**Background**
We are a small marine instrument workshop. Our ocean sensing buoys keep their electronics in a sealed tube. We need the electronics module that slides into it: a chassis with batteries, power supply, computer, water sensor electronics, modem and a camera looking out along the tube's axis. Technicians service it on a bench, so it comes with bench supports.

**Goals**
- 25 modules a year.
- 14.8 V supply. 12 hours awake at 5 W between charges. Charging with the batteries in place.
- Conductivity and pH probes share the same water and must not disturb each other.
- Batteries and boards can be exchanged with hand tools, without taking the chassis itself apart.
- On the bench, at least 90 mm of hand room under the module, which lifts straight out of its supports.

**Constraints**
- Tube bore 75 mm. Module no longer than 430 mm.
- Module and bench supports together under 1.7 kg.
- It carries our present computer, 85 x 56 mm with holes at 58 x 49 mm, and our present USB modem, 91 x 42 x 19 mm.
- A hand leans briefly on the top with 100 N, anywhere between the bench supports. A finger pushes the camera inward with 50 N.
- The tube is dry when closed, but salt damp gets in whenever it is opened.
- Cost aim: 900 euros a module in parts and bought-in work, and no more than 2,000 euros in total for tooling.
- One technician assembles each module with hand tools. We can make no single piece longer than 300 mm.

# The design

**What a 75 mm bore allows**

The bore sets the layout. The computer measures 102 mm corner to corner, so it cannot lie across the tube as one disc in a stack. The boards have to lie along it. I put a flat tray on the centre plane and use both of its faces. Rings of 74 mm slide in the bore with 0.5 mm a side, and nothing else reaches beyond their rims.

Between the rings run two rails, one above and one below the tray. The sides stay open, so units slide in sideways and can be reached on the bench.

**Four bays in a row**

A one-piece chassis would be 385 mm long, over our 300 mm limit. I split it by job: batteries 125 mm, power and sensor boards 75 mm, computer and modem 125 mm, camera 60 mm.

The 3 mm end rings meet face to face and take four M3 screws on a 64 mm circle. Two 4 mm pegs pilot each joint. They are not opposite each other, so a bay seats one way up only.

With 100 N at the joint 200 mm from the rear, the stands 151 and 119.5 mm away, the moment is 100 x 151 x 119.5 / 270.5 = 6,670 N mm. The two lower screws resist it at 59.6 mm from the top rim, so each takes about 56 N. Tightened to 0.15 N m, an M3 screw clamps with about 0.15 / (0.2 x 0.003) = 250 N, so the joint stays shut when new. Nylon creeps under the heads, so the clamp left after months has to be measured.

**Energy for twelve hours**

Twelve hours at 5 W is 60 Wh. Two hard-case lithium polymer packs of 7.4 V and 5 Ah in series give 14.8 V and 74 Wh, so 81% must reach the load.

End to end, the packs would need a second 125 mm bay and make the module 510 mm long. One lies on the tray and one hangs under it. A printed band rings each pack, and six M3 screws clamp both bands through the tray. Foam pads 4 mm thick, squeezed to 2.7 mm, take up the pack's tolerance. Two thermistors sit in the tray between the packs, where both warm them.

**Rails under a leaning hand**

The long rails span 119 mm between rings. Taken as clamped beams, they see 100 x 119 / 8 = 1,490 N mm at the ends. A plain rail, 23 mm wide and 4 mm at the crown, would sag about 6 mm at 1.7 GPa. In the computer bay a keel 3 mm deep more than triples its stiffness and cuts that to about 1.7 mm, with 5 mm free above the tallest part below. In the battery bay the pressed rail comes to rest on the pack's strap, 1.5 mm below it. The power bay's rail spans only 69 mm and stays plain: at worst 100 x 69 x 4 / 27 = 1,020 N mm on a 38 mm³ section is 27 MPa, against 42 MPa for PA12.

**Boards in salt damp**

The power board stands on 5 mm brass spacers above the tray, over a 0.5 mm PET sheet. It joins the packs, guards their cells and makes 5.1 V at 3 A. The sensor board hangs below. Its pH module has its own isolated supply and talks through optocouplers, so the pH circuit shares no ground with the conductivity probe in the same water. The optocouplers and the power board's protector and converter are not in the model yet. All three boards are FR4, to be varnished except at contacts and screw seats. The bought computer comes without varnish, which would leave its solder joints open to the salt. We varnish it too before it goes on its carrier, with its sockets, pins and screw seats masked. That may cost us its guarantee.

A supervisor board stacked 10 mm above the computer carries the clock, main switch and standby supply. Its firmware is to wake the computer on schedule.

**Computer and modem on shared bolts**

The computer sits on a printed carrier above the tray and the modem in a printed cradle below. The same four M3 bolts hold both. Separate bolts would take eight screws and nuts instead of four. The price is that freeing one unit loosens the other. Forks on the tray's far side stop both holders with their holes in line.

**Camera on the axis**

The camera housing and cover are turned from 6061 aluminium and anodised black, with an acrylic window. The housing is 47 mm across and enters through the 55 mm front ring. A hollow M10 stem passes through a disc in the end bay and takes a nylon wing nut. The stem's 6.2 mm bore passes the lead's 5 x 2.8 mm plug. The camera's nose stops 1 mm behind the front ring's face, so the ring meets an obstacle first.

A 50 N push bends the 12 x 3.5 mm necks that hold the disc. Clamped over 66 mm, that is 50 x 66 / 8 = 412 N mm, or about 17 MPa.

**Twenty-five sets without moulds**

Moulds for four different bays would break the 2,000 euro tooling limit, and milling them would turn most of each block into chips. I sinter the bays, bands, carrier, cradle, wing nut and stands in PA12, which needs no tooling and lets tray, rings, rails and forks be one piece. The bays are built standing on their rear rings, so that the rings come out round. Flat pads, gasket, window and insulating sheet are laser cut. Packs, computer, modem, camera module, connectors and fasteners are bought.

**Two stands with room beneath**

One long trough would hide the lower pack, sensor board and modem. Two loose stands leave most of them open. Each saddle's lowest point is 101 mm above the bench. Four diagonal feet reach 250 mm tip to tip, a base 185 mm wide under a module whose top is at 175 mm. The stands are hollow underneath to save mass.

**Leads, assembly and service**

Leads pass through the ring bores and through notches at the tray ends. Each pack has a 4 A fuse in its plus lead and a 1 A fuse in its cell tap lead. These are tied to a saddle on the power tray, so a pull on a lead does not reach the terminals.

The bays are bolted first, from the camera end backwards. A straight key reaches each screw through the empty holes of the next ring. Then come the boards, the computer stack with the modem, the camera and the packs. The packs are plugged in last. With its leads off, four screws free the power board. The sensor board comes out after it, because the charge socket covers one of its four screws. The packs charge in place through a keyed socket on the far side.

**Check against the brief**

- Bore: 74 mm in 75 mm, and 74.6 mm if the pegs' 0.2 mm of play goes one way at all three joints. That the last 0.4 mm covers print error and bow is not shown: a gauge tube must tell, and rings that bind must be made smaller.
- Length: met, 385 mm of 430 mm.
- Mass: estimated at 1.5 kg with both stands, to be weighed.
- Supply: met, 14.8 V nominal. Twelve hours at 5 W: to be tested, since it needs 81% of the packs' energy. Converter loss, the halt at 13.2 V, cold and ageing must fit in the other 14 Wh, or the packs need more capacity.
- Hand load, 100 N: to be tested. I estimate 32 MPa in the long bays with the hand at mid-bay, and more with it nearer a ring, against 42 to 48 MPa for PA12 in a short load. With it 20 mm from a battery-bay ring, the section at the driver hole sees about 920 N mm on 23 mm³, or 40 MPa before any notch effect. In the computer bay the same holes take 6.5 mm of the keel's 7 mm crest, and no strap holds the rail up. So the rails of both long bays must be widened at these holes before the test. The places to watch are the rail holes near the rings and the battery bay's lower rail, since the rear stand bears on it between the rings. Nothing heavy may be left on the chassis, because lasting load should stay under about 65 N.
- Camera push, 50 N: met by calculation, about 17 MPa in the necks against 42 MPa. With the push 10 mm off centre it is (412 + 50 x 10 / 4) / 24.5, about 22 MPa.
- Hand room: met, 101 mm between the stands against 90 mm. The module lifts straight out.
- Computer and modem: met, both fit as given.
- Probes in one water: isolation is specified, to be tested.
- Exchange with hand tools: met for packs and boards. Replacing a bay itself means emptying the bays behind it, because the units block the key.
- Charging in place: met, with the module out of its tube.
- Salt damp: to be tested, with our three boards and the bought computer varnished.
- Piece length: met, the longest is the 250 mm stand, against 300 mm.
- Assembly by one technician: planned with hand tools, to be tried on the first module.
- Cost: not costed. Sintering without moulds, laser-cut flat parts and bought units serve it. Quotes for 25 sets have to be added up against the 900 euros, and any jigs and stencils against the 2,000 euros, before the series is ordered.

The supervisor's firmware, which must halt the computer before cutting power, is still to be written.

design.py (build123d, millimetres) builds the pieces and their assembly, and ends with product, the parts list, where each made piece names the folder of its shop programs. Its other words: bodies: what moves as one, the first standing still; joins: how the copies of a body hold; joints: a tree, each at 0 in the pose drawn; holds_by: the pair that keeps a setting, or hand, or load; loose: taken away before the rest moves; stops: copies that meet at the end of a range; cables: drawn only; order: each copy with the way it comes from, and how far; show: about six seconds of the product at work; part_of: the larger machine; in_place: wound, tied or threaded where it sits; yearly: how many are made in a year; spec: the ratings, loads, sizes and flows of such a product. Part 1 of 3:

FILE: design.py
"""Electronics module of an ocean sensing buoy: four printed bays, bolted end to end, on two bench stands."""

import math

from build123d import *


# ---- Fasteners
M3_CLEAR, M25_CLEAR, M2_CLEAR = 3.4, 2.7, 2.4
BOARD_M3_CLEAR = 3.2
LEAD_IN, EDGE_R = 0.4, 0.6
M3_HEAD, M25_HEAD = (5.7, 1.65, 2), (4.7, 1.4, 1.5)  # ISO 7380: across, high, key

# ---- Bays: x runs along the chassis from each bay's rear face, y and z lie about its axis
AXIS_HEIGHT = 138
BATTERY_BAY, POWER_BAY, COMPUTER_BAY, END_BAY = 125, 75, 125, 60
RING_D, RING_BORE, RING_T = 74, 55, 3  # slides in the 75 mm bore of a 3 inch housing tube
RING_PCD = 64
RAIL_W, END_RAIL_W, RAIL_FLAT, RAIL_ROOT_R = 23, 16, 33, 1
KEEL = (12, 7, 3)  # width at root and crest, depth: stiffens the computer bay's rails against a hand's grip
TRAY_W, TRAY_T, TRAY_ROOT_R = 73, 2.5, 1.5
NOTCH_W, NOTCH_DEPTH, NOTCH_Y, NOTCH_R = 15, 7.5, 13.5, 5.5
BOLT_X, BOLT_Y, END_BOLT_X = 22, 31.5, 54.5  # from the middle of a long bay
DRIVER_HOLE, SPARE_HOLE, SPARE_HOLE_X = 6.5, 4.5, 43
PEG_D, PEG_H, PEG_SOCKET, PEG_SOCKET_DEPTH = 4, 1.8, 4.4, 2  # pegs that pilot each joint
PEG_ANGLES = (90, 255)  # not opposite, so that a bay seats one way up only
SEAT, SEAT_PLAY, SEAT_GAP, SEAT_MOUTH = (15, 6, 2), 0.2, 7, 1  # forks on the trays, which guide and stop the holders' far ears
SADDLE, SADDLE_X, SADDLE_OFFSET = (6, 8, 3.5), 11, 1  # post, width, depth of the arm: each pack's fuses and leads are tied to a saddle before their terminal
SADDLE_ARM, TIE, TIE_X, TIE_GROOVE = 7, (2.5, 1), 4.5, 0.5  # the tie, wide and thick, lies round the middle of the fuses
TRAY_WINDOW, TRAY_WINDOW_X = (32, 28), -20  # lightening window between the packs
THERMISTOR, THERMISTORS_Y = (4, 3.7, 2.4), (-8, -13.5)  # Semitec 103AT heads, bedded in the tray between the middles of both packs
THERMISTOR_PLAY, THERMISTOR_GROOVE = 0.2, (2.4, 1.4)  # wide, deep: their twin leads run under the upper pack to the near notch
CARRIER_X, CARRIER_T, CARRIER_D, CARRIER_NECK, CARRIER_BLEND = 33.5, 3.5, 44, 12, 6

# ---- Packs and their bands
PACK = (93, 47, 25)  # 2S "shorty" hard case
PACK_R, PACK_NOTCH = 3, (8, 10, 3.5)
BULLETS, BULLET_L = (5, 4), 9  # plus, minus: the plus plug enters no minus socket
PLUG_BODY, PLUG_TAIL, PLUG_R, PLUG_LEAD_Z = (7, 6.5), 9.5, 2, 3  # wide, high: moulded over the crimp and the lead's insulation, and pinched by its ribs
TAP_D, TAP_L, TAP_AT = 2, 6, (9, 22)  # 2 mm socket in the pack's end, wired between its two cells
TAP_NECK, TAP_GRIP = (3, 3.5), (4.5, 7.5)  # across, long: the neck passes the band, the grip stands free
RIB_PITCH, RIB_DEPTH = 1.5, 0.4  # on the plugs' grips
PACK_FUSE_D, TAP_FUSE_D, FUSE_L = 5, 4, 16  # in-line fuses: a rigid body encloses both joints and grips the insulation at each end
PACK_LEAD_D, TAP_LEAD_D = 2, 1.2  # 18 and 26 AWG
PAD, PAD_GAP = (16, 9, 4), 2.7  # foam, squeezed 25 to 40% in a gap that is 0.3 off; about 5 N a pad
PACK_PAD_X = 37  # next to the strap's legs, so that it does not bow
POCKET_PLAY, PRINT_PLAY = 0.5, 0.3  # a side: round a bought case, and round a made piece
BAND_WALL, BAND_FROM, BAND_TO, BAND_ARCH_R = 2.3, 10, 19.2, 6
STRAP_T, STRAP_RAMP = 2.5, 1.2  # the strap passes under the rail with its pads unsqueezed; a pressed rail comes to rest on it
EAR_W, EAR_T, EAR_ROOT_R, LEG_W = 9.4, 3, 1, 10.4
END_EARS = 116  # over both: they pass between the fillets at the tray's roots

# ---- Power bay
PCB_T, BOARD_R = 1.6, 2
PLATE_T, PLATE_W, PLATE_END_GAP = 0.5, 70, 0.5
SPACER_H, SPACER_AF = 5, 5
POWER_STUD, SENSOR_STUD, SPACER_TAPPED = 6, 4, 4  # the power board's spacers stay on the tray, the sensor board's on their board: four screws free either
POWER_BOARD_X, POWER_BOARD, POWER_HOLES = 40, 51, 43
SENSOR_BOARD_X, SENSOR_BOARD = 49, (42, 62)
SENSOR_HOLES_X, SENSOR_SPARE_X, SENSOR_HOLES_Y = (-17, 8), 16.5, 27
PIN_PITCH, PIN_D, CONTACT_GRIP = 2.54, 0.7, 0.04
MODULE, CONDUCTIVITY_LIFT, PH_LIFT = (14, 20), 3.7, 7
MODULE_PORT, MODULE_HOLE, MODULE_HOLE_AT = (-1.4, 7.3), 2, (5.2, 7.8)
CONDUCTIVITY_ROWS, PH_ROWS = (3.5, -8.5), (3.5 * PIN_PITCH, -3.5 * PIN_PITCH)  # each module is soldered in by a pin row at each end
CONDUCTIVITY_PINS, PH_PINS = 5, 3
ISOLATED_SUPPLY = (11.5, 6, 10)  # Murata MEE1 case
TALL_TERMINAL, LOW_TERMINAL, WIRE_ENTRY_Z = (5, 8.4, 14), (3.5, 7, 8.6), 3.2  # pitch, depth, height
TERMINAL_FUNNEL = 0.5
SMA_D, SMA_BASE, SMA_H = 6.35, 7, 17
SMA_LEGS, SMA_LEG_HOLE, SMA_PIN_HOLE, SMA_LEG_L = 5.08, 1.7, 1.5, 3.8
SMA_LOBE = 2
SMA_PITCH, SMA_GROOVE, SMA_TURNS = 25.4 / 36, 0.3, 19  # 1/4-36 UNS; the thread is drawn as ring grooves
SENSOR_PORT = (10.8, 4.6, 4.1)
GH_PITCH, XH_PITCH = 1.25, 2.5
CELL_SOCKET, SIGNAL_SOCKET, CONTROL_SOCKET, PROBE_PORT = ((3.25 + GH_PITCH * ways, 4.4, 4.2) for ways in (7, 4, 5, 8))  # JST GH: each lead has its own number of ways
POWER_SOCKET = (2.4 + 2 * XH_PITCH, 7, 6.1)  # JST XH
CHARGE_BODY, CHARGE_NOSE, CHARGE_PINS = (9.9, 4, 5.2), (8.8, 6, 4.2), (5, 4, 2)  # Amass XT30PW-F; its pins' pitch, reach behind the body and diameter
CHARGE_PIN_HOLE = 1.9
SOCKET_WALL, PLUG_GRIP = 0.6, 2.5

# Parts on a board: x, y from its middle, and their turn; unturned, a socket's mouth faces -y.
POWER_PARTS = {
    "lower pack": (-20, 11.5, -90), "upper pack": (-20, -11.5, -90), "computer": (6.5, 18.5, 180), "spare": (9.5, -17, 0),
    "test": (-10, -20.5, 0), "trimmer": (1.3, -9, 0),
    "cells": (-21.5, 0, 90), "charge": (-6.5, 17.3, 180), "control": (21.5, -8, -90),
}
SENSOR_PARTS = {
    "conductivity": (14, 18, 0), "ph": (-1.5, 9.9, 0), "isolated supply": (-2.4, 24, 0), "ph probe": (-16.5, 11, -90),
    "bus": (16.8, -14, 90), "probes": (-8, -19.5, 180),
}
SUPERVISOR_PARTS = {
    "port 1": (-22.2, -20.5, 90), "port 2": (-15.4, -20.5, 90), "port 3": (-8.6, -20.5, 90), "spare bus": (-29, -9, -90),
    "switch": (18, -20.5, 0), "standby": (-5.3, 5.8, 0),
    "program": (3, -22, 0),
    "power": (-21, 17, -90), "control": (-6.5, 18, 0), "bus": (4, 18, 0), "clock cell": (21.3, 14.3, 0),  # beside the rail, open to a finger from above
}
SUPERVISOR_UNDER = {
    "header": (0, 24.5, 0),
    "port bumper": (-5.5, -20, 0), "switch bumper": (21, -19, 0),
}

# ---- Computer bay
PI, PI_T, PI_R = (85, 56), 1.4, 3  # Raspberry Pi 3 Model B outline
PI_HOLES = (58, 49)  # Raspberry Pi and HAT mounting holes
PI_X = 45.5  # middle of the holes, from the bay's rear face
HAT = (65, 56)  # Raspberry Pi HAT outline
HAT_GAP, HAT_SPACER_AF, HAT_SPACER_STUD, HAT_SPACER_TAPPED = 10, 4, 6, 6  # two spacers, at the header's ends
BUMPER, BUMPER_H, PORT_BUMPER_H = (6, 5), 4, 3.5  # base, tip: a pushed board bears on the audio jack and the HDMI socket, and neither lifts it
HEADER_BASE, HEADER_PIN_H, STACKING_SOCKET_H = 2.5, 8.5, 7.1
PROGRAM_PINS, PROGRAM_PIN_H = 5, 6.5  # a low header: its tips lie 2.5 inside the rings' rims
CLOCK_CELL, CELL_HOLDER, CELL_TAB = (12.5, 2), (15, 4, 1.2), (11.5, 5)  # CR1220 in a Keystone 500 (across, high, floor), which is loaded from above
CELL_PLAY, CELL_LIP = 0.05, 0.35
STANDBY, STANDBY_LIFT, STANDBY_PINS, STANDBY_ROW = (16.5, 10.4, 1.2), 1, 3, -7  # Murata OKI-78SR, lying flat, with its pins at the rear edge
STANDBY_CHOKE, STANDBY_CAPACITOR, STANDBY_CERAMIC = (4.6, 0.6), (-4.8, 1.8), (-0.7, -3)
PI_PORTS = {
    "network": (54.5, -17.75), "usb": (54.5, 1), "far usb": (54.5, 19), "hdmi": (-0.5, -29), "micro usb": (-21.9, -29),
    "audio": (21, -28), "camera": (12.5, -16.5), "display": (-28.5, 0), "processor": (-2.5, 3),
}
PI_CHIP, PI_CHIPS = (2.8, 4, 1.6), [(-20, -13.5), (-15.5, -11.5), (-16.5, -17), (-12, -20)]  # the computer's own supply
USB_PORT, USB_PORT_Z = (9, 12.2, 4.6), (4, 12.2)
USB_SHELL_L, USB_PLUG_L = 12, 18  # USB A; both plugs are in the middle jack, and draw back through the rings' bore
SEAM = 0.4  # wide and deep, in shells and cases
BOSS_D, BOSS_H, BOSS_ROOT_R, ARM_W = 8, 5.7, 2, 6.5  # the jaws of a 5.5 spanner, 4 thick, pass under the HDMI socket to hold the nut there
INSERT_KNURL, INSERT_MELT, INSERT_L = 4, 0.5, 4  # the printed hole is this much under the knurl
INSERT_HOLE = INSERT_KNURL - INSERT_MELT
MODEM, MODEM_R, MODEM_PORT_Y, MODEM_PORT_Z, ANTENNA_BOSS = (91, 42, 19), 8, 11, 10.5, (9, 10)
CRADLE_WALL, CRADLE_FLOOR, CRADLE_LEG_W, CRADLE_GUSSET = 2, 2, 10, (3, 6.5)
CRADLE_RAIL_Z, CRADLE_RAIL_H, CRADLE_STOP_H = 10, 2, 8
MODEM_SEAMS, MODEM_SLOT, MODEM_SLOT_AT = (1.8, 11.8), (4, 1), (12, 3)
SWITCH_BODY, SWITCH_KNOB, SWITCH_TRAVEL, SWITCH_PINS = (8.5, 3.6, 3), 1.6, 2, 2.5

# ---- Camera: z is its axis, from the back of the housing
GASKET_T, GASKET_D = 1.5, 45  # cushions the camera and keeps its nut tight; it seals nothing
CAMERA_D, CAMERA_DEPTH, CAMERA_BACK, CAMERA_ROOM, CAMERA_EDGE = 47, 13.5, 4, 35, 0.3
STEM_D, STEM_PITCH, STEM_L, STEM_BORE = 10, 1.5, 14, 6.2  # M10 x 1.5; the lead's small plug, 5 x 2.8, passes the bore
STEM_RELIEF_D, STEM_RELIEF_W, STEM_CHAMFER, STEM_MOUTH = 8, 2.65, 1, 7
COVER_SEAT, COVER_D, COVER_T, COVER_PCD = 44, 43.8, 2.5, 39.5
COVER_TAPPED, COVER_DRILLED, M2_TAP_DRILL = 4.8, 6.5, 1.6
NOSE_D, NOSE_H, NOSE_BORE = 21, 7, 15.5
WINDOW_SEAT, WINDOW_D, WINDOW_T = 18, 17.4, 1.5
CAMERA_BOARD, CAMERA_HOLES, CAMERA_SPACER, CAMERA_BOARD_T = (25, 24), (21, 12.5), 3, 1.2
LENS_D, LENS_H = 14, 10
DOWEL_D, DOWEL_L, DOWEL_AT, DOWEL_CLEAR, DOWEL_RIDGE = 2, 8, 14, 2.6, 0.08  # a pin with grooves along half its length
NUT_PROFILE = [(8.5, 0), (8.5, 5.5), (7.3, 9.8), (6.4, 11.8), (5.75, 12.5)]  # radius, height
NUT_BORE, NUT_TAPPED = STEM_D - STEM_PITCH, 11.3  # sintered at the core size and tapped M10
WING_SPAN, WING_T, WING_H, NUT_MOUTH = 26, 3.2, 9, 0.6

# ---- Stands
STAND_X, LIFT = (49, 319.5), 60
FOOT_SPAN, FOOT_W, CROTCH_R, FOOT_EDGE_R = 250, 29, 40, 1.5
FLARE = [(127, 5), (112, 5), (96, 5.5), (80, 8), (65, 13), (52, 19.5), (41, 27.5), (32, 35.5), (26, 43)]  # radius, height
# height; half thickness and half width through the middle; the corner's x and y
NECK = [(48, 22.8, 23.3, 9.4, 21.3), (54, 19.9, 21.7, 7.8, 20.4), (62, 17.2, 21.2, 6.8, 20.6), (72, 15, 21.7, 6.4, 21.4), (80, 13.8, 23.2, 6.8, 23),
        (88, 13, 26.2, 7.6, 26), (96, 12.5, 30.2, 8.7, 30), (104, 12.2, 34.6, 10, 34.4), (112, 12.2, 39, 11.2, 38.8), (122, 13.2, 44.5, 12.7, 44.3)]
NECK_CORNER_ANGLE = 65
HORN_TOP, HORN_SLOPE, HORN_EDGE_R = (33, 118), 35, 2.2
STAND_WALL, HOLLOW_REACH, HOLLOW_TOP = 10, 65, 72  # hollow and open underneath; this wall makes a stand 0.25 kg

# ---- Places worked out from the sizes
POWER_X = BATTERY_BAY
COMPUTER_X = POWER_X + POWER_BAY
END_X = COMPUTER_X + COMPUTER_BAY
TRAY_TOP = TRAY_T / 2
SIDE_BOLTS = [(x, y) for x in (-BOLT_X, BOLT_X) for y in (-BOLT_Y, BOLT_Y)]
BAND_BOLTS = SIDE_BOLTS + [(-END_BOLT_X, 0), (END_BOLT_X, 0)]
PACK_SOCKETS = [((PACK[0] - PACK_NOTCH[0]) / 2, side * (PACK[1] - PACK_NOTCH[1]) / 2) for side in (1, -1)]
FAR_PI_HOLES, NEAR_PI_HOLES = ([(x * PI_HOLES[0] / 2, side * PI_HOLES[1] / 2) for x in (-1, 1)] for side in (1, -1))
PLATE_TOP = TRAY_TOP + PLATE_T
LEADS_Z = PLATE_TOP + SPACER_H + PCB_T + WIRE_ENTRY_Z
SADDLE_TOP = LEADS_Z - PACK_LEAD_D / 2
PLUS_Y = LOW_TERMINAL[0] / 2  # from a saddle's middle: its pack fuse and its minus lead lie in line with their poles
TAP_FUSE_REACH = (TAP_FUSE_D + PACK_FUSE_D) / 2
TAP_FUSE_RISE = (TAP_FUSE_D + PACK_LEAD_D) / 2  # it lies on the minus lead, against the pack fuse
TAP_FUSE_Y = PLUS_Y - math.sqrt(TAP_FUSE_REACH ** 2 - TAP_FUSE_RISE ** 2)
SADDLES_Y = [POWER_PARTS[name][1] for name in ("upper pack", "lower pack")]
SENSOR_HOLES = [(x, y) for x in SENSOR_HOLES_X for y in (-SENSOR_HOLES_Y, SENSOR_HOLES_Y)]
SENSOR_SPARES = [(SENSOR_SPARE_X, y) for y in (-SENSOR_HOLES_Y, SENSOR_HOLES_Y)]
UP = (Align.CENTER, Align.CENTER, Align.MIN)
DOWN = (Align.CENTER, Align.CENTER, Align.MAX)
MOUTH = (Align.CENTER, Align.MIN, Align.MIN)


def corners(length, width):
    return [(x * length / 2, y * width / 2) for x in (-1, 1) for y in (-1, 1)]


def on_circle(diameter, first=45):
    return [(diameter / 2 * math.cos(math.radians(a)), diameter / 2 * math.sin(math.radians(a))) for a in range(first, 360, 90)]


# ======================================================================= Bays
def cage(length, rail_width, holes=None, sockets=True, pegs=True):
    """Two rings and two rails, with the holes and pegs of the bay joints."""
    peg_places = [tuple(Vector((RING_D + RING_BORE) / 4, 0).rotate(Axis.Z, angle))[:2] for angle in PEG_ANGLES]
    with BuildPart() as frame:
        with BuildSketch(Plane.YZ):
            Circle(RING_D / 2)
            Circle(RING_BORE / 2, mode=Mode.SUBTRACT)
        extrude(amount=length)
        with Locations((length / 2, 0, 0)):
            Box(length - 2 * RING_T, RING_D, 2 * RAIL_FLAT, mode=Mode.SUBTRACT)
        with BuildSketch():
            with Locations((length / 2, 0)), GridLocations(0, rail_width + RING_D, 1, 2):
                RectangleRounded(length - 2 * RING_T, RING_D, RAIL_ROOT_R)
        extrude(amount=RING_D, both=True, mode=Mode.SUBTRACT)
        if holes:
            extrude(holes, RING_D, both=True, mode=Mode.SUBTRACT)
        rims = frame.faces().filter_by(lambda f: f.geom_type == GeomType.CYLINDER and f.radius >= RING_BORE / 2 - 0.01)
        fillet(rims.edges().filter_by(lambda e: e.geom_type != GeomType.LINE or e.length > RING_T + 0.01), EDGE_R)
        with BuildSketch(Plane.YZ):
            with Locations(*on_circle(RING_PCD)):
                Circle(M3_CLEAR / 2)
        extrude(amount=length, mode=Mode.SUBTRACT)
        if sockets:
            with Locations(Plane.YZ), Locations(*peg_places):
                Cylinder(PEG_SOCKET / 2, PEG_SOCKET_DEPTH, align=UP, mode=Mode.SUBTRACT)
        mouths = frame.edges().filter_by(GeomType.CIRCLE).filter_by(lambda e: e.is_closed and e.radius < PEG_SOCKET).group_by(Axis.X)
        chamfer(mouths[0] + mouths[-1], LEAD_IN)
        if pegs:
            with Locations(Plane.YZ.offset(length)), Locations(*peg_places):
                Cylinder(PEG_D / 2, PEG_H, align=UP)
            chamfer(frame.edges().group_by(Axis.X)[-1], LEAD_IN)
    return frame.part


def bolt_holes(part):
    """The rims of the upright M3 holes, by height."""
    return part.edges().filter_by(GeomType.CIRCLE).filter_by(lambda e: abs(e.radius - M3_CLEAR / 2) < 0.01).group_by(Axis.Z)


def cable_notches(*ends):
    """The two cable notches at each of these ends of a tray."""
    with BuildSketch() as notches:
        with Locations(*[(x, y) for x in ends for y in (-NOTCH_Y, NOTCH_Y)]):
            RectangleRounded(2 * NOTCH_DEPTH, NOTCH_W, NOTCH_R)
    return notches.sketch


def tray(length, notched_ends, holes):
    with BuildPart() as plate:
        with Locations((length / 2, 0, 0)):
            Box(length - 2 * EDGE_R, TRAY_W, TRAY_T)
            fillet(plate.edges().filter_by(Axis.X), EDGE_R)
            Box(length, RING_BORE + RING_T, TRAY_T)
        extrude(cable_notches(*notched_ends), TRAY_T, both=True, mode=Mode.SUBTRACT)
        extrude(holes, TRAY_T, both=True, mode=Mode.SUBTRACT)
        chamfer([rim for rims in bolt_holes(plate) for rim in rims], LEAD_IN)
    return plate.part


def ear_seats(length):
    """Forks above and below a long tray, open toward the near side, from which the holders slide in."""
    with BuildSketch() as fork:
        with Locations((0, TRAY_W / 2 - EDGE_R - BOLT_Y)):
            Rectangle(*SEAT[:2], align=(Align.CENTER, Align.MAX))
        with Locations((0, -EAR_W / 2)):
            SlotCenterToCenter(EAR_W, EAR_W + 2 * SEAT_PLAY, rotation=90, mode=Mode.SUBTRACT)
        Rectangle(SEAT_GAP, 2 * EAR_W, mode=Mode.SUBTRACT)
        chamfer(fork.vertices().group_by(Axis.Y)[0].sort_by(Axis.X)[1:3], SEAT_MOUTH)
    with BuildPart() as seats:
        with BuildSketch():
            with Locations((length / 2, BOLT_Y)), GridLocations(2 * BOLT_X, 0, 2, 1):
                add(fork.sketch)
        extrude(amount=TRAY_TOP + SEAT[2], both=True)
    return seats.part


def rail_holes(length):
    """Driver holes over the end bolts, and spare mounting holes beside them."""
    with BuildSketch() as holes:
        with Locations((length / 2, 0)):
            with GridLocations(2 * END_BOLT_X, 0, 2, 1):
                Circle(DRIVER_HOLE / 2)
            with GridLocations(2 * SPARE_HOLE_X, 0, 2, 1):
                Circle(SPARE_HOLE / 2)
    return holes.sketch


def tray_roots(length):
    """Fillets above and below a long tray, where it meets the rings."""
    with BuildPart() as roots:
        with BuildSketch(Plane.XZ):
            with Locations((RING_T, 0), (length - RING_T, 0)):
                Rectangle(2 * TRAY_ROOT_R, TRAY_T + 2 * TRAY_ROOT_R)
            with Locations((length / 2, 0)), GridLocations(0, TRAY_T + RING_D, 1, 2):
                RectangleRounded(length - 2 * RING_T, RING_D, TRAY_ROOT_R, mode=Mode.SUBTRACT)
        extrude(amount=TRAY_W / 2 - EDGE_R, both=True)
        Box(2 * length, RING_BORE + 2 * EDGE_R, RING_D, mode=Mode.SUBTRACT)
    return roots.part


def make_battery_bay():
    with BuildSketch() as holes:
        with Locations((BATTERY_BAY / 2, 0)):
            with Locations(*BAND_BOLTS):
                Circle(M3_CLEAR / 2)
            with Locations((TRAY_WINDOW_X, 0)):
                Ellipse(TRAY_WINDOW[0] / 2, TRAY_WINDOW[1] / 2)
            with Locations(*[(0, y) for y in THERMISTORS_Y]):
                Rectangle(THERMISTOR[0] + 2 * THERMISTOR_PLAY, THERMISTOR[1] + 2 * THERMISTOR_PLAY)
    with BuildPart() as bay:
        add(cage(BATTERY_BAY, RAIL_W, rail_holes(BATTERY_BAY), sockets=False))
        add(tray(BATTERY_BAY, (0, BATTERY_BAY), holes.sketch))
        add(tray_roots(BATTERY_BAY))
        add(ear_seats(BATTERY_BAY))
        with Locations(*[(BATTERY_BAY / 2, y, TRAY_TOP) for y in THERMISTORS_Y]):
            Box(BATTERY_BAY / 2, *THERMISTOR_GROOVE, align=(Align.MIN, Align.CENTER, Align.MAX), mode=Mode.SUBTRACT)
    return bay.part


def power_tray_holes():
    with BuildSketch() as holes:
        with Locations((POWER_BOARD_X, 0)), Locations(*corners(POWER_HOLES, POWER_HOLES)):
            Circle(M3_CLEAR / 2)
        with Locations((SENSOR_BOARD_X, 0)):
            with Locations(*SENSOR_HOLES):
                Circle(M3_CLEAR / 2)
            with Locations(*SENSOR_SPARES):
                Circle(M25_CLEAR / 2)
    return holes.sketch


def make_power_bay():
    front, back = SADDLE_X + SADDLE[0] / 2, SADDLE_X - SADDLE[0] / 2
    underside = SADDLE_TOP - SADDLE[2]
    with BuildPart() as saddle:
        with BuildSketch(Plane.XZ.offset(-SADDLE_OFFSET)) as side:
            with BuildLine():
                Polyline((back, 0), (front, 0), (front, SADDLE_TOP), (back - SADDLE_ARM, SADDLE_TOP), (back - SADDLE_ARM, underside), (back, underside), close=True)
            make_face()
            fillet(side.vertices().filter_by(lambda v: v.Y > 0), EDGE_R)
            with Locations((TIE_X, underside)):
                Rectangle(TIE[0] + 2 * PRINT_PLAY, 2 * TIE_GROOVE, mode=Mode.SUBTRACT)
        extrude(amount=SADDLE[1] / 2, both=True)
        with Locations(Plane.YZ), Locations((PLUS_Y, LEADS_Z)):  # trough of the pack fuse
            Cylinder(PACK_FUSE_D / 2, front, align=UP, mode=Mode.SUBTRACT)
    with BuildPart() as bay:
        add(cage(POWER_BAY, RAIL_W))
        add(tray(POWER_BAY, (0,), power_tray_holes()))
        with Locations(*[(0, y) for y in SADDLES_Y]):
            add(saddle.part)
    return bay.part


def make_computer_bay():
    with BuildPart() as keels:
        with BuildSketch(Plane.YZ.offset(RING_T)):
            with BuildLine():
                Polyline((-KEEL[0] / 2, RAIL_FLAT), (-KEEL[1] / 2, RAIL_FLAT - KEEL[2]), (KEEL[1] / 2, RAIL_FLAT - KEEL[2]), (KEEL[0] / 2, RAIL_FLAT), close=True)
            make_face()
            mirror(about=Plane.XZ)
        extrude(amount=COMPUTER_BAY - 2 * RING_T)
        extrude(rail_holes(COMPUTER_BAY), RING_D, both=True, mode=Mode.SUBTRACT)
    with BuildSketch() as holes:
        with Locations((COMPUTER_BAY / 2, 0)), Locations(*SIDE_BOLTS):
            Circle(M3_CLEAR / 2)
    with BuildPart() as bay:
        add(cage(COMPUTER_BAY, RAIL_W, rail_holes(COMPUTER_BAY)))
        add(keels.part)
        add(tray(COMPUTER_BAY, (0, COMPUTER_BAY), holes.sketch))
        add(tray_roots(COMPUTER_BAY))
        add(ear_seats(COMPUTER_BAY))
    return bay.part


def make_end_bay():
    with BuildPart() as disc:
        with BuildSketch(Plane.YZ.offset(CARRIER_X)) as carrier:
            Circle(CARRIER_D / 2)
            Rectangle(CARRIER_NECK, 2 * (RAIL_FLAT + 2 * EDGE_R))
            fillet(carrier.vertices().filter_by(lambda v: abs(v.X) > 1 and CARRIER_D / 4 < abs(v.Y) < RAIL_FLAT - 1), CARRIER_BLEND)
        extrude(amount=CARRIER_T)
        fillet(disc.faces().filter_by(Axis.X).edges(), EDGE_R)
        with Locations(Plane.YZ.offset(CARRIER_X)):
            Cylinder(STEM_D / 2 + PRINT_PLAY, CARRIER_T, align=UP, mode=Mode.SUBTRACT)
            with Locations((0, -DOWEL_AT)):
                Cylinder(DOWEL_CLEAR / 2, CARRIER_T, align=UP, mode=Mode.SUBTRACT)
        chamfer(disc.edges().filter_by(GeomType.CIRCLE).filter_by(lambda e: e.is_closed), LEAD_IN)
    with BuildPart() as bay:
        add(cage(END_BAY, END_RAIL_W, pegs=False))
        add(disc.part)
    return bay.part


# ======================================================================= Holders
def ears(end_ears=False):
    """Bars that end in the side ears, and in the end ears; they lie on z = 0."""
    with BuildPart() as bars:
        with BuildSketch():
            with GridLocations(2 * BOLT_X, 0, 2, 1):
                SlotCenterToCenter(2 * BOLT_Y, EAR_W, rotation=90)
            if end_ears:
                SlotOverall(END_EARS, EAR_W)
        extrude(amount=EAR_T)
        fillet(bars.edges().group_by(Axis.Z)[-1], EDGE_R)
        with Locations(*(BAND_BOLTS if end_ears else SIDE_BOLTS)):
            Cylinder(M3_CLEAR / 2, EAR_T, align=UP, mode=Mode.SUBTRACT)
        chamfer(bolt_holes(bars)[0], LEAD_IN)
    return bars.part


def ear_roots(legs_apart, places):
    """Fillets between these ears, which lie along y, and the outsides of their legs."""
    with BuildPart() as roots:
        with BuildSketch(*[Plane.YZ.offset(x) for x in places]):
            with Locations((0, EAR_T)):
                Rectangle(legs_apart + 2 * EAR_ROOT_R, 2 * EAR_ROOT_R)
            with Locations((0, EAR_T + EAR_ROOT_R)), GridLocations(legs_apart + 2 * EAR_ROOT_R, 0, 2, 1):
                Circle(EAR_ROOT_R, mode=Mode.SUBTRACT)
        extrude(amount=EAR_W / 2 - EDGE_R, both=True)
    return roots.part


def make_pack_band():
    """Rings one pack and straps it down; its ears lie on z = 0."""
    roof = PACK[2] + PAD_GAP
    inner = (PACK[0] + 2 * POCKET_PLAY, PACK[1] + 2 * POCKET_PLAY)
    outer = (inner[0] + 2 * BAND_WALL, inner[1] + 2 * BAND_WALL)
    with BuildPart() as band:
        with BuildSketch():
            RectangleRounded(*outer, PACK_R + POCKET_PLAY + BAND_WALL)
        extrude(amount=roof + STRAP_T)
        with BuildSketch(Plane.YZ):  # open on both sides of the strap
            with Locations((0, BAND_TO + PACK[2] / 2)), GridLocations(LEG_W + PACK[1], 0, 2, 1):
                RectangleRounded(PACK[1], PACK[2], BAND_ARCH_R)
        extrude(amount=outer[0], both=True, mode=Mode.SUBTRACT)
        chamfer(band.edges().group_by(Axis.Z)[-1].filter_by(Axis.X), STRAP_RAMP)
        with BuildSketch(Plane.XZ):  # arches between the side legs
            RectangleRounded(2 * BOLT_X - LEG_W, 2 * BAND_FROM, BAND_ARCH_R)
            with GridLocations(2 * BOLT_X + LEG_W + PACK[0] / 2, 0, 2, 1):
                RectangleRounded(PACK[0] / 2, 2 * BAND_FROM, BAND_ARCH_R)
        side_arches = extrude(amount=outer[1], both=True, mode=Mode.PRIVATE)
        with BuildSketch(Plane.YZ):  # arches beside the end legs
            with GridLocations(LEG_W + PACK[1], 0, 2, 1):
                RectangleRounded(PACK[1], 2 * BAND_FROM, BAND_ARCH_R)
        end_arches = extrude(amount=outer[0], both=True, mode=Mode.PRIVATE)
        add(side_arches & end_arches, mode=Mode.SUBTRACT)
        with BuildSketch():
            RectangleRounded(*inner, PACK_R + POCKET_PLAY)
        pocket = extrude(amount=roof, mode=Mode.SUBTRACT)
        outside = band.faces().filter_by(lambda f: abs(f.normal_at().Z) < 0.01 and (abs(f.center().X) > inner[0] / 2 + 0.1 or abs(f.center().Y) > inner[1] / 2 + 0.1))
        skin = [f for f in outside if f.bounding_box().size.Z > BAND_TO - BAND_FROM - 0.1]
        fillet([e for f in skin for e in f.edges() if EAR_T < e.center().Z < roof and not (e.geom_type == GeomType.LINE and sum(e in g.edges() for g in skin) > 1)], EDGE_R)
        add(ears(end_ears=True) - pocket)
        add(ear_roots(outer[1], (-BOLT_X, BOLT_X)) - pocket)
        add(ear_roots(outer[0], (0,)).rotate(Axis.Z, 90) - pocket)
        chamfer(band.edges().group_by(Axis.Z)[0].filter_by(Axis.X).filter_by(lambda e: abs(abs(e.center().Y) - inner[1] / 2) < 0.01), LEAD_IN)
    return band.part


def make_computer_carrier():
    """Its origin lies on the tray, under the middle of the computer's holes."""
    bolts_x = COMPUTER_BAY / 2 - PI_X
    diagonal, angle = math.hypot(*PI_HOLES), math.degrees(math.atan2(PI_HOLES[1], PI_HOLES[0]))
    link = bolts_x + BOLT_X - PI_HOLES[0] / 2
    with BuildPart() as root:
        with BuildSketch(Plane.XZ):
            Rectangle(BOSS_D / 2 + BOSS_ROOT_R, EAR_T + BOSS_ROOT_R, align=(Align.MIN, Align.MIN))
            with Locations((BOSS_D / 2 + BOSS_ROOT_R, EAR_T + BOSS_ROOT_R)):
                Circle(BOSS_ROOT_R, mode=Mode.SUBTRACT)
        revolve(axis=Axis.Z)
    with BuildPart() as carrier:
        with Locations(*corners(*PI_HOLES)):
            add(root.part)
        with BuildSketch() as arms:
            Rectangle(diagonal, ARM_W, rotation=angle)
            Rectangle(diagonal, ARM_W, rotation=-angle)
            with Locations(*[(PI_HOLES[0] / 2 + link / 2, side * PI_HOLES[1] / 2) for side in (-1, 1)]):
                Rectangle(link, ARM_W)
        extrude(amount=BOSS_H, mode=Mode.INTERSECT)
        extrude(arms.sketch, EAR_T)
        with Locations((bolts_x, 0)):
            add(ears())
        with Locations(*corners(*PI_HOLES)):
            Cylinder(BOSS_D / 2, BOSS_H, align=UP)
            Cylinder(INSERT_HOLE / 2, BOSS_H, align=UP, mode=Mode.SUBTRACT)
        fillet(carrier.edges().group_by(Axis.Z)[-1].filter_by(lambda e: e.radius > INSERT_HOLE / 2 + 0.01), EDGE_R)
    return carrier.part


def make_modem_cradle():
    """Hangs under the tray; the modem's underside is z = 0."""
    half, top = MODEM[1] / 2 + POCKET_PLAY, MODEM[2] + PAD_GAP
    outside, stop = half + CRADLE_WALL, MODEM[0] / 2 + POCKET_PLAY
    with BuildPart() as lugs:
        with Locations(Pos(0, 0, top) * Rot(180, 0, 0)):
            add(ears())
        Box(MODEM[0], 2 * outside, top, align=UP, mode=Mode.SUBTRACT)
    with BuildPart() as cradle:
        with BuildSketch(Plane.YZ.offset(-BOLT_X), Plane.YZ.offset(BOLT_X)) as leg:
            with BuildLine():
                Polyline((half, -CRADLE_FLOOR), (outside, -CRADLE_FLOOR), (outside, top - EAR_T - CRADLE_GUSSET[1]), (outside + CRADLE_GUSSET[0], top - EAR_T - CRADLE_GUSSET[0]),
                         (outside + CRADLE_GUSSET[0], top), (half, top), close=True)
            make_face()
            fillet(leg.vertices().group_by(Axis.Y)[0].sort_by(Axis.X)[-1], CRADLE_FLOOR)
            mirror(about=Plane.YZ)
        extrude(amount=CRADLE_LEG_W / 2, both=True)
        fillet(cradle.faces().filter_by(Axis.X).edges().filter_by(lambda e: abs(e.center().Y) > half + 0.01 and e.center().Z < top - 0.01), EDGE_R)
        with BuildSketch():
            RectangleRounded(2 * stop, 2 * half, MODEM_R)
            Rectangle(2 * (stop + CRADLE_WALL), CRADLE_LEG_W)
            RectangleRounded(2 * BOLT_X - CRADLE_LEG_W, MODEM[1] - 2 * MODEM_R, PACK_R, mode=Mode.SUBTRACT)  # window
        extrude(amount=-CRADLE_FLOOR)
        with GridLocations(2 * stop + CRADLE_WALL, 0, 2, 1):  # end stops
            Box(CRADLE_WALL, CRADLE_LEG_W, CRADLE_STOP_H, align=UP)
        with BuildSketch(Plane.XZ.offset(half), Plane.XZ.offset(-outside)):
            with Locations((0, CRADLE_RAIL_Z + CRADLE_RAIL_H / 2)):
                SlotOverall(MODEM[0] - 2 * MODEM_R, CRADLE_RAIL_H)
        extrude(amount=CRADLE_WALL)
        add(lugs.part)
    return cradle.part


def make_insulating_plate():
    with BuildPart() as plate:
        with BuildSketch():
            with Locations((POWER_BAY / 2, 0)):
                RectangleRounded(POWER_BAY - 2 * (RING_T + PLATE_END_GAP), PLATE_W, 1)
            RectangleRounded(2 * SADDLE_X + SADDLE[0] + 2 * POCKET_PLAY, 2 * NOTCH_Y + NOTCH_W, NOTCH_R, mode=Mode.SUBTRACT)  # clears the notches and the saddles
            add(power_tray_holes(), mode=Mode.SUBTRACT)
        extrude(amount=PLATE_T)
    return plate.part


def make_foam_pad():
    with BuildPart() as pad:
        with BuildSketch():
            RectangleRounded(*PAD[:2], 2)
        extrude(amount=PAD[2])
    return pad.part


# ======================================================================= Stand
def neck_section(height, half_thick, half_wide, x, y):
    """Four arcs: round where the neck leaves the base, nearly a rectangle under the saddle."""
    with BuildSketch(Plane.XY.offset(height)) as section:
        with BuildLine():
            ThreePointArc((x, -y), (half_thick, 0), (x, y))
            ThreePointArc((x, y), (0, half_wide), (-x, y))
            ThreePointArc((-x, y), (-half_thick, 0), (-x, -y))
            ThreePointArc((-x, -y), (0, -half_wide), (x, -y))
        make_face()
    return section.sketch


def feet_outline(inset=0):
    with BuildSketch() as feet:
        SlotOverall(FOOT_SPAN, FOOT_W - 2 * inset, rotation=45)
        SlotOverall(FOOT_SPAN, FOOT_W - 2 * inset, rotation=-45)
        fillet(feet.vertices().filter_by(lambda v: math.hypot(v.X, v.Y) < FOOT_W), CROTCH_R + inset)
    return feet.sketch


def stand_hollows():
    """The rooms under the flare and in the neck, one wall inside the skin."""
    skin = Edge.make_spline([(r, z, 0) for r, z in FLARE if r <= HOLLOW_REACH])
    ceiling = [skin @ (k / 6) + (skin % (k / 6)).rotate(Axis.Z, 90) * STAND_WALL for k in range(7)]
    with BuildPart() as under_flare:
        with BuildSketch(Plane.XZ):
            with BuildLine():
                Spline(*ceiling)
                Polyline(ceiling[-1], (0, ceiling[-1].Y), (0, 0), (ceiling[0].X, 0), ceiling[0])
            make_face()
        revolve(axis=Axis.Z)
        extrude(feet_outline(STAND_WALL), FLARE[-1][1], mode=Mode.INTERSECT)
    with BuildPart() as in_neck:
        for height, half_thick, half_wide, *_ in [(ceiling[-1].Y - 1, FLARE[-1][0], FLARE[-1][0] + 0.5), *NECK]:
            if height <= HOLLOW_TOP:
                with BuildSketch(Plane.XY.offset(height)):
                    Ellipse(half_thick - STAND_WALL, half_wide - STAND_WALL)
        loft()
    return under_flare.part, in_neck.part


def make_stand():
    root_r, root_z = FLARE[-1]
    corner = math.radians(NECK_CORNER_ANGLE)
    horn_y, horn_z = HORN_TOP
    run = RING_D / 5
    rise = run * math.tan(math.radians(HORN_SLOPE))
    with BuildPart() as base:
        with BuildSketch(Plane.XZ.rotated((0, 0, NECK_CORNER_ANGLE))):
            with BuildLine():
                Spline(*FLARE)
                Polyline(FLARE[-1], (0, root_z), (0, 0), (FLARE[0][0], 0), FLARE[0])
            make_face()
        revolve(axis=Axis.Z)
        extrude(feet_outline(), root_z + 1, mode=Mode.INTERSECT)
        flare = base.faces().filter_by(GeomType.REVOLUTION)
        fillet(flare.edges().filter_by(lambda e: e.bounding_box().max.Z < root_z - 1), FOOT_EDGE_R)
    with BuildPart() as neck:
        loft([neck_section(root_z, root_r, root_r, root_r * math.cos(corner), root_r * math.sin(corner)), *(neck_section(*row) for row in NECK)])
        with BuildSketch(Plane.YZ):
            with Locations((0, AXIS_HEIGHT + PRINT_PLAY)):
                Circle(RING_D / 2 + PRINT_PLAY)
            with BuildLine():
                Polyline((horn_y + run, horn_z - rise), (horn_y + run, AXIS_HEIGHT), (-horn_y - run, AXIS_HEIGHT), (-horn_y - run, horn_z - rise),
                         (run - horn_y, horn_z + rise), (horn_y - run, horn_z + rise), close=True)
            make_face()
        extrude(amount=RING_D, both=True, mode=Mode.SUBTRACT)
        fillet(neck.edges().filter_by(lambda e: e.bounding_box().min.Z > AXIS_HEIGHT - RING_D / 2 - 1), HORN_EDGE_R)
    hollows = stand_hollows()
    with BuildPart() as stand:
        add(base.part)
        add(neck.part)
        for hollow in hollows:
            add(hollow, mode=Mode.SUBTRACT)
    return stand.part


# ======================================================================= Camera
def make_camera_housing():
    seat_z = CAMERA_DEPTH - COVER_T
    with BuildPart() as housing:
        with BuildSketch(Plane.XZ):
            with BuildLine():
                Polyline((STEM_BORE / 2, (STEM_MOUTH - STEM_BORE) / 2 - STEM_L), (STEM_MOUTH / 2, -STEM_L),
                         (STEM_D / 2 - STEM_CHAMFER, -STEM_L), (STEM_D / 2, STEM_CHAMFER - STEM_L), (STEM_D / 2, -STEM_RELIEF_W),
                         (STEM_RELIEF_D / 2, -STEM_RELIEF_W), (STEM_RELIEF_D / 2, 0), (CAMERA_D / 2 - CAMERA_EDGE, 0), (CAMERA_D / 2, CAMERA_EDGE),
                         (CAMERA_D / 2, CAMERA_DEPTH - CAMERA_EDGE), (CAMERA_D / 2 - CAMERA_EDGE, CAMERA_DEPTH), (COVER_SEAT / 2 + CAMERA_EDGE, CAMERA_DEPTH),
                         (COVER_SEAT / 2, CAMERA_DEPTH - CAMERA_EDGE), (COVER_SEAT / 2, seat_z), (CAMERA_ROOM / 2, seat_z), (CAMERA_ROOM / 2, CAMERA_BACK),
                         (STEM_BORE / 2, CAMERA_BACK), close=True)
            make_face()
        revolve(axis=Axis.Z)
        with Locations((0, 0, seat_z)), Locations(*on_circle(COVER_PCD)):
            Hole(1, COVER_TAPPED)
            Hole(M2_TAP_DRILL / 2, COVER_DRILLED)
        with Locations((0, 0, CAMERA_BACK)):
            with Locations(*corners(*CAMERA_HOLES)):
                Hole(1, CAMERA_BACK)
            with Locations((0, -DOWEL_AT)):
                Hole(DOWEL_D / 2, CAMERA_BACK)
    return housing.part


def make_camera_cover():
    top = COVER_T + NOSE_H
    with BuildPart() as cover:
        with BuildSketch(Plane.XZ):
            with BuildLine():
                Polyline((NOSE_BORE / 2, 0), (COVER_D / 2 - CAMERA_EDGE, 0), (COVER_D / 2, CAMERA_EDGE), (COVER_D / 2, COVER_T - CAMERA_EDGE), (COVER_D / 2 - CAMERA_EDGE, COVER_T),
                         (NOSE_D / 2, COVER_T), (NOSE_D / 2, top - CAMERA_EDGE), (NOSE_D / 2 - CAMERA_EDGE, top), (WINDOW_SEAT / 2 + CAMERA_EDGE, top),
                         (WINDOW_SEAT / 2, top - CAMERA_EDGE), (WINDOW_SEAT / 2, top - WINDOW_T), (NOSE_BORE / 2, top - WINDOW_T), close=True)
            make_face()
        revolve(axis=Axis.Z)
        with Locations((0, 0, COVER_T)), Locations(*on_circle(COVER_PCD)):
            Hole(M2_CLEAR / 2, COVER_T)
    return cover.part


def make_camera_window():
    with BuildPart() as window:
        Cylinder(WINDOW_D / 2, WINDOW_T, align=UP)
    return window.part


def make_camera_gasket():
    with BuildPart() as gasket:
        with BuildSketch():
            Circle(GASKET_D / 2)
            Circle(STEM_D / 2 + PRINT_PLAY, mode=Mode.SUBTRACT)
            with Locations((0, -DOWEL_AT)):
                Circle(DOWEL_CLEAR / 2, mode=Mode.SUBTRACT)
        extrude(amount=GASKET_T)
    return gasket.part


def make_wing_nut():
    """Bears on z = 0; the camera's lead runs through it."""
    height = NUT_PROFILE[-1][1]
    with BuildPart() as nut:
        with BuildSketch(Plane.XZ):
            with BuildLine():
                Polyline((0, 0), *NUT_PROFILE, (0, height), close=True)
            make_face()
        revolve(axis=Axis.Z)
        with BuildSketch(Plane.YZ) as wings:
            with Locations((0, WING_H / 2)):
                Rectangle(WING_SPAN, WING_H)
            fillet(wings.vertices().group_by(Axis.Y)[-1], WING_H / 2)
        extrude(amount=WING_T / 2, both=True)
        Cylinder(NUT_BORE / 2, height, align=UP, mode=Mode.SUBTRACT)
        chamfer(nut.edges().group_by(Axis.Z)[-1].sort_by(SortBy.RADIUS)[0], NUT_MOUTH)
    return nut.part


# ======================================================================= Circuit boards, bare
def bare_board(size, radius, *hole_sets):
    with BuildPart() as board:
        with BuildSketch():
            RectangleRounded(*size, radius)
            for diameter, places in hole_sets:
                with Locations(*places):
                    Circle(diameter / 2, mode=Mode.SUBTRACT)
        extrude(amount=PCB_T)
    return board.part


def sma_holes(x, y, turn):
    return (SMA_PIN_HOLE, [(x, y)]), (SMA_LEG_HOLE, [(x + u, y + v) for u, v in corners(SMA_LEGS, SMA_LEGS)])


def make_power_board():
    x, y, _ = POWER_PARTS["charge"]
    charge_holes = (CHARGE_PIN_HOLE, [(x + side * CHARGE_PINS[0] / 2, y) for side in (-1, 1)])
    return bare_board((POWER_BOARD, POWER_BOARD), BOARD_R, (BOARD_M3_CLEAR, corners(POWER_HOLES, POWER_HOLES)), *sma_holes(*POWER_PARTS["test"]), charge_holes)


def make_sensor_board():
    return bare_board(SENSOR_BOARD, BOARD_R, (BOARD_M3_CLEAR, SENSOR_HOLES), (M25_CLEAR, SENSOR_SPARES), *sma_holes(*SENSOR_PARTS["ph probe"]))


def make_supervisor_board():
    return bare_board(HAT, PI_R, (M25_CLEAR, corners(*PI_HOLES)))


# ======================================================================= Bought units
# Outer shapes only; solder tails are left off, but for the coaxial sockets' legs
def make_pack():
    with BuildPart() as pack:
        with BuildSketch():
            RectangleRounded(*PACK[:2], PACK_R)
        extrude(amount=PACK[2])
        fillet(pack.edges().group_by(Axis.Z)[0] + pack.edges().group_by(Axis.Z)[-1], 0.6)
        with Locations((0, 0, PACK_NOTCH[2] / 2), (0, 0, PACK[2] - PACK_NOTCH[2] / 2)), Locations(*PACK_SOCKETS):
            Box(*PACK_NOTCH, mode=Mode.SUBTRACT)
        for (x, y), d in zip(PACK_SOCKETS, BULLETS):
            with Locations((x, y, PACK[2] - PACK_NOTCH[2])):
                Cylinder(d / 2, BULLET_L + 1, align=DOWN, mode=Mode.SUBTRACT)
        with Locations(Plane.YZ.offset(PACK[0] / 2)), Locations(TAP_AT):
            Cylinder(TAP_D / 2, TAP_L + 1, align=DOWN, mode=Mode.SUBTRACT)
    return pack.part


def bullet(d, length):
    with BuildPart() as pin:
        Cylinder((d + CONTACT_GRIP) / 2, length, align=DOWN)
        chamfer(pin.edges().sort_by(Axis.Z)[0], LEAD_IN)
    return pin.part

def angled_plug(d):
    """Its lead leaves toward +x."""
    width, height = PLUG_BODY
    with BuildPart() as plug:
        with BuildSketch():
            Circle(width / 2)
            Rectangle(PLUG_TAIL, width, align=(Align.MIN, Align.CENTER))
        extrude(amount=height)
        fillet(plug.edges().group_by(Axis.Z)[-1], PLUG_R)
        with Locations(Plane.YZ), Locations((0, (height - PLUG_R) / 2)), GridLocations(width, RIB_PITCH, 2, 3):
            Cylinder(RIB_DEPTH, PLUG_TAIL, align=UP, mode=Mode.SUBTRACT)
        add(bullet(d, BULLET_L))
    return plug.part


def make_plus_plug():
    return angled_plug(BULLETS[0])


def make_bullet_plug():
    return angled_plug(BULLETS[1])


def make_tap_plug():
    with BuildPart() as plug:
        with BuildSketch(Plane.XZ):
            Rectangle(TAP_NECK[0] / 2, TAP_NECK[1], align=(Align.MIN, Align.MIN))
            with Locations((0, TAP_NECK[1] + TAP_GRIP[1] / 2)):
                Rectangle(TAP_GRIP[0] / 2, TAP_GRIP[1], align=(Align.MIN, Align.CENTER))
                with Locations((TAP_GRIP[0] / 2, 0)), GridLocations(0, RIB_PITCH, 1, 4):
                    Circle(RIB_DEPTH, mode=Mode.SUBTRACT)
        revolve(axis=Axis.Z)
        add(bullet(TAP_D, TAP_L))
    return plug.part


def in_line_fuse(d):
    with BuildPart() as fuse:
        Cylinder(d / 2, FUSE_L)
        fillet(fuse.edges().filter_by(GeomType.CIRCLE), 1)
    return fuse.part


def make_pack_fuse():
    return in_line_fuse(PACK_FUSE_D)


def make_tap_fuse():
    return in_line_fuse(TAP_FUSE_D)


def make_cable_tie():
    """As drawn tight round a saddle's arm, both fuses and the minus lead; its origin lies between the two poles' leads."""
    arm_top, arm_depth = SADDLE_TOP - LEADS_Z, SADDLE[2] - TIE_GROOVE
    with BuildSketch() as bundle:
        with Locations((SADDLE_OFFSET, arm_top)):
            Rectangle(SADDLE[1], arm_depth, align=(Align.CENTER, Align.MAX))
        with Locations((PLUS_Y, 0)):
            Circle(PACK_FUSE_D / 2)
        with Locations((TAP_FUSE_Y, TAP_FUSE_RISE)):
            Circle(TAP_FUSE_D / 2)
        make_hull()
    with BuildPart() as tie:
        with BuildSketch(Plane.YZ):
            add(bundle.sketch)
            offset(amount=TIE[1])
            add(bundle.sketch, mode=Mode.SUBTRACT)
        extrude(amount=TIE[0] / 2, both=True)
        with Locations((0, SADDLE_OFFSET, arm_top - arm_depth - TIE[1] / 2)):
            Box(4.5, 4.5, 3.5, align=DOWN)  # head
    return tie.part


def make_thermistor():
    with BuildPart() as head:
        Box(*THERMISTOR)
        fillet(head.edges(), EDGE_R)
    return head.part


def make_cell_holder():
    """Two lips snap over the cell, which is prised out at the gap opposite the plus contact."""
    pocket = CLOCK_CELL[0] / 2 + CELL_PLAY
    with BuildPart() as holder:
        with BuildSketch():
            Circle(CELL_HOLDER[0] / 2)
            Rectangle(*CELL_TAB, align=(Align.MAX, Align.CENTER))
        extrude(amount=CELL_HOLDER[1])
        with BuildSketch(Plane.XY.offset(CELL_HOLDER[2])):
            Circle(pocket)
            Rectangle(CELL_HOLDER[0], CELL_TAB[1], align=(Align.MIN, Align.CENTER))
        extrude(amount=CELL_HOLDER[1], mode=Mode.SUBTRACT)
        with BuildSketch(Plane.XY.offset(CELL_HOLDER[2] + CLOCK_CELL[1])):
            Circle(pocket)
            Rectangle(CELL_HOLDER[0], CLOCK_CELL[0] - 2 * CELL_LIP, mode=Mode.SUBTRACT)
        extrude(amount=CELL_HOLDER[1] - CELL_HOLDER[2] - CLOCK_CELL[1])
        chamfer(holder.edges().group_by(Axis.Z)[-1].filter_by(Axis.X).filter_by(lambda e: abs(e.center().Y) > CELL_TAB[1]), CELL_LIP)
    return holder.part


def make_clock_cell():
    with BuildPart() as cell:
        Cylinder(CLOCK_CELL[0] / 2, CLOCK_CELL[1], align=UP)
        fillet(cell.edges().sort_by(Axis.Z)[0], LEAD_IN)
    return cell.part


def make_modem():
    with BuildPart() as modem:
        with BuildSketch():
            RectangleRounded(*MODEM[:2], MODEM_R)
        extrude(amount=MODEM[2])
        fillet(modem.edges().group_by(Axis.Z)[0] + modem.edges().group_by(Axis.Z)[-1], 1.2)
        with BuildSketch(*[Plane.XY.offset(z) for z in MODEM_SEAMS]):
            RectangleRounded(*MODEM[:2], MODEM_R)
            offset(amount=-SEAM, mode=Mode.SUBTRACT)
        extrude(amount=SEAM, mode=Mode.SUBTRACT)
        with Locations(Plane.XZ.offset(MODEM[1] / 2)), Locations(MODEM_SLOT_AT):  # latch slot of its case
            Box(*MODEM_SLOT, 2 * SEAM, mode=Mode.SUBTRACT)
        with Locations(Plane.YZ.offset(MODEM[0] / 2)):
            with Locations((-MODEM_PORT_Y, MODEM_PORT_Z)):
                Cylinder(ANTENNA_BOSS[0] / 2, ANTENNA_BOSS[1], align=UP)
            with Locations((MODEM_PORT_Y, MODEM_PORT_Z)):  # gland of its fixed USB lead
                Cone(3, 2.2, ANTENNA_BOSS[1] / 2, align=UP)
        fillet(modem.edges().sort_by(Axis.X)[-1], 2)
    return modem.part


def make_camera_module():
    top = CAMERA_SPACER + CAMERA_BOARD_T
    with BuildPart() as module:
        with BuildSketch(Plane.XY.offset(CAMERA_SPACER)):
            RectangleRounded(*CAMERA_BOARD, 2)
        extrude(amount=CAMERA_BOARD_T)
        with Locations(*corners(*CAMERA_HOLES)):
            Cylinder(1.9, CAMERA_SPACER, align=UP)
            Cylinder(1.1, top, align=UP, mode=Mode.SUBTRACT)
        with Locations((0, 0, CAMERA_SPACER)):
            Box(7, 4, 2.5, align=DOWN)  # socket of the USB lead
        with Locations((0, 0, top)):
            Box(LENS_D, LENS_D, 2.4, align=UP)
            Cylinder(LENS_D / 2, LENS_H, align=UP)
        with Locations((0, 0, top + LENS_H)):
            Cone(2, LENS_D / 2 - 1.5, 1.5, align=DOWN, mode=Mode.SUBTRACT)
    return module.part


def make_computer():
    with BuildPart() as board:
        with BuildSketch():
            with Locations(((PI[0] - HAT[0]) / 2, 0)):
                RectangleRounded(*PI, PI_R)
            with Locations(*corners(*PI_HOLES)):
                Circle(M25_CLEAR / 2, mode=Mode.SUBTRACT)
        extrude(amount=PI_T)
        with Locations((-HAT[0] / 2 + 7, 0)):
            Box(14, 12, 1.5, align=DOWN)  # memory card and its socket
    return board.part


def make_network_jack():
    with BuildPart() as jack:
        Box(16, 21.3, 13.5, align=MOUTH)
        with Locations((0, 0, 2)):
            Box(11.8, 14, 7, align=MOUTH, mode=Mode.SUBTRACT)
            Box(6, 14, 9.5, align=MOUTH, mode=Mode.SUBTRACT)
        with GridLocations(16, 0, 2, 1):  # seams of the folded shell
            with Locations((0, 8.5, 13)):
                Box(2 * SEAM, 8, SEAM, mode=Mode.SUBTRACT)
            with Locations((0, 17.5, 11)):
                Box(2 * SEAM, 7, SEAM, mode=Mode.SUBTRACT)
            with Locations((0, 21 - SEAM, 6.5)):
                Box(2 * SEAM, SEAM, 9, mode=Mode.SUBTRACT)
        with Locations((0, 21.3, 12.8)), GridLocations(7, 0, 2, 1):
            Box(5.5, 2 * SEAM, SEAM, mode=Mode.SUBTRACT)
    return jack.part


def make_usb_jack():
    with BuildPart() as jack:
        Box(13.4, 17.3, 15.6, align=MOUTH)
        fillet(jack.edges().filter_by(Axis.Y).group_by(Axis.Z)[-1], 0.8)
        with Locations((0, 7.5, 14.2)), GridLocations(13.4, 0, 2, 1):  # slits of the shell's springs
            Box(2 * SEAM, 3.5, SEAM, mode=Mode.SUBTRACT)
        with Locations((0, 5, 15.6)), GridLocations(5, 0, 2, 1):
            Box(1, 1.5, 2 * SEAM, mode=Mode.SUBTRACT)
        with Locations(*[(0, USB_PORT[0] / 2, z) for z in USB_PORT_Z]):
            Box(USB_PORT[1], USB_PORT[0], USB_PORT[2], mode=Mode.SUBTRACT)
    return jack.part


def make_usb_plug():
    with BuildPart() as plug:
        with BuildSketch(Plane.XZ.offset(USB_SHELL_L - USB_PORT[0])):
            RectangleRounded(15, 7, 2)
        extrude(amount=USB_PLUG_L)
        with Locations((0, USB_PORT[0] - USB_SHELL_L / 2)):
            Box(USB_PORT[1], USB_SHELL_L, USB_PORT[2] + CONTACT_GRIP)
    return plug.part


def d_socket(width, depth, height, wall):
    """A sheet-metal socket whose lower corners are bevelled."""
    with BuildPart() as socket:
        with BuildSketch(Plane.XZ) as shell:
            with Locations((0, height / 2)):
                Rectangle(width, height)
            chamfer(shell.vertices().group_by(Axis.Y)[0], height / 4)
        extrude(amount=-depth)
        with BuildSketch(Plane.XZ):
            add(shell.sketch_local)
            offset(amount=-wall, kind=Kind.INTERSECTION)
            with Locations((0, 0.6 * height)):
                Rectangle(0.7 * width, height / 5, mode=Mode.SUBTRACT)
        extrude(amount=-0.6 * depth, mode=Mode.SUBTRACT)
    return socket.part


def make_hdmi_socket():
    with BuildPart() as socket:
        add(d_socket(15, 11.6, 6.3, 0.5))
        with Locations((0, 5.4, 3), (0, 5.4, 4.2)), GridLocations(15, 0, 2, 1):  # slits beside the shell's springs
            Box(SEAM, 4, SEAM, mode=Mode.SUBTRACT)
        with Locations((0, 7.4, 3.6)), GridLocations(15, 0, 2, 1):
            Box(SEAM, SEAM, 1.6, mode=Mode.SUBTRACT)
        with Locations((0, 6), (0, 10.8)), GridLocations(14.5, 0, 2, 1):  # legs
            Box(0.5, 1.6, 2, align=UP)
    return socket.part


def make_micro_usb_socket():
    with BuildPart() as socket:
        add(d_socket(7.6, 5.6, 2.8, 0.3))
        with Locations((0, 2, 2.8)), GridLocations(4.4, 0, 2, 1):  # holes for the plug's latches
            Box(0.8, 1, 2 * SEAM, mode=Mode.SUBTRACT)
        with Locations((0, 0, 2.8)):  # flared lip
            Box(6.4, 0.5, 0.3, align=MOUTH)
    return socket.part


def make_audio_jack():
    with BuildPart() as jack:
        Box(7, 12.5, 6, align=MOUTH)
        with Locations(Plane.XZ), Locations((0, 3)):
            Cylinder(2.9, 2.5, align=UP)
            Cylinder(1.8, 16, mode=Mode.SUBTRACT)
    return jack.part


def make_ribbon_socket():
    with BuildPart() as socket:
        Box(3.6, 22, 5.4, align=UP)
        with Locations((0, 0, 5.4)):
            Box(0.8, 17, 3, align=DOWN, mode=Mode.SUBTRACT)
    return socket.part


def make_processor():
    with BuildPart() as chip:
        Box(14, 14, 1.2, align=UP)
    return chip.part


def make_supply_chip():
    with BuildPart() as chip:
        Box(*PI_CHIP, align=UP)
    return chip.part


def pin_header(columns, rows, pin_height):
    with BuildPart() as header:
        Box(columns * PIN_PITCH, rows * PIN_PITCH, HEADER_BASE, align=UP)
        with GridLocations(PIN_PITCH, PIN_PITCH, columns, rows):
            Box(PIN_D, PIN_D, pin_height, align=UP)
    return header.part


def pin_socket(columns, rows, height):
    with BuildPart() as socket:
        Box(columns * PIN_PITCH, rows * PIN_PITCH, height, align=UP)
        with Locations((0, 0, height)), GridLocations(PIN_PITCH, PIN_PITCH, columns, rows):
            Box(PIN_D, PIN_D, height - 1, align=DOWN, mode=Mode.SUBTRACT)
    return socket.part


def make_computer_header():
    return pin_header(20, 2, HEADER_PIN_H)


def make_program_header():
    with BuildPart() as strip:
        Box(PROGRAM_PINS * PIN_PITCH, PIN_PITCH, HEADER_BASE, align=UP)
        with GridLocations(PIN_PITCH, 0, PROGRAM_PINS, 1):
            Box(PIN_D, PIN_D, HEADER_BASE, align=UP, mode=Mode.SUBTRACT)
    return strip.part


def make_program_pin():
    with BuildPart() as pin:
        Box(PIN_D, PIN_D, PROGRAM_PIN_H, align=UP)
        chamfer(pin.edges().group_by(Axis.Z)[-1], PIN_D / 4)
    return pin.part


def make_stacking_socket():
    return pin_socket(20, 2, STACKING_SOCKET_H)


def make_isolated_supply():
    with BuildPart() as case:
        Box(*ISOLATED_SUPPLY, align=UP)
    return case.part


def module_header(pins, height):
    with BuildPart() as strip:
        Box(pins * PIN_PITCH, PIN_PITCH, height, align=UP)
    return strip.part


def make_conductivity_header():
    return module_header(CONDUCTIVITY_PINS, CONDUCTIVITY_LIFT)


def make_ph_header():
    return module_header(PH_PINS, PH_LIFT)


def make_ph_module():
    with BuildPart() as module:
        with BuildSketch():
            RectangleRounded(*MODULE, 1)
        extrude(amount=PCB_T)
        with Locations((0, -3.5, PCB_T)):
            Box(5, 5, 1, align=UP)
    return module.part


def make_conductivity_module():
    with BuildPart() as module:
        add(make_ph_module())
        with Locations(MODULE_HOLE_AT):
            Hole(MODULE_HOLE / 2)
    return module.part


def make_standby_converter():
    with BuildPart() as module:
        with Locations((0, 0, STANDBY_LIFT)):
            Box(*STANDBY, align=UP)
        with Locations((STANDBY_ROW, 0)):
            Box(PIN_PITCH, STANDBY_PINS * PIN_PITCH, STANDBY_LIFT, align=UP)
    return module.part
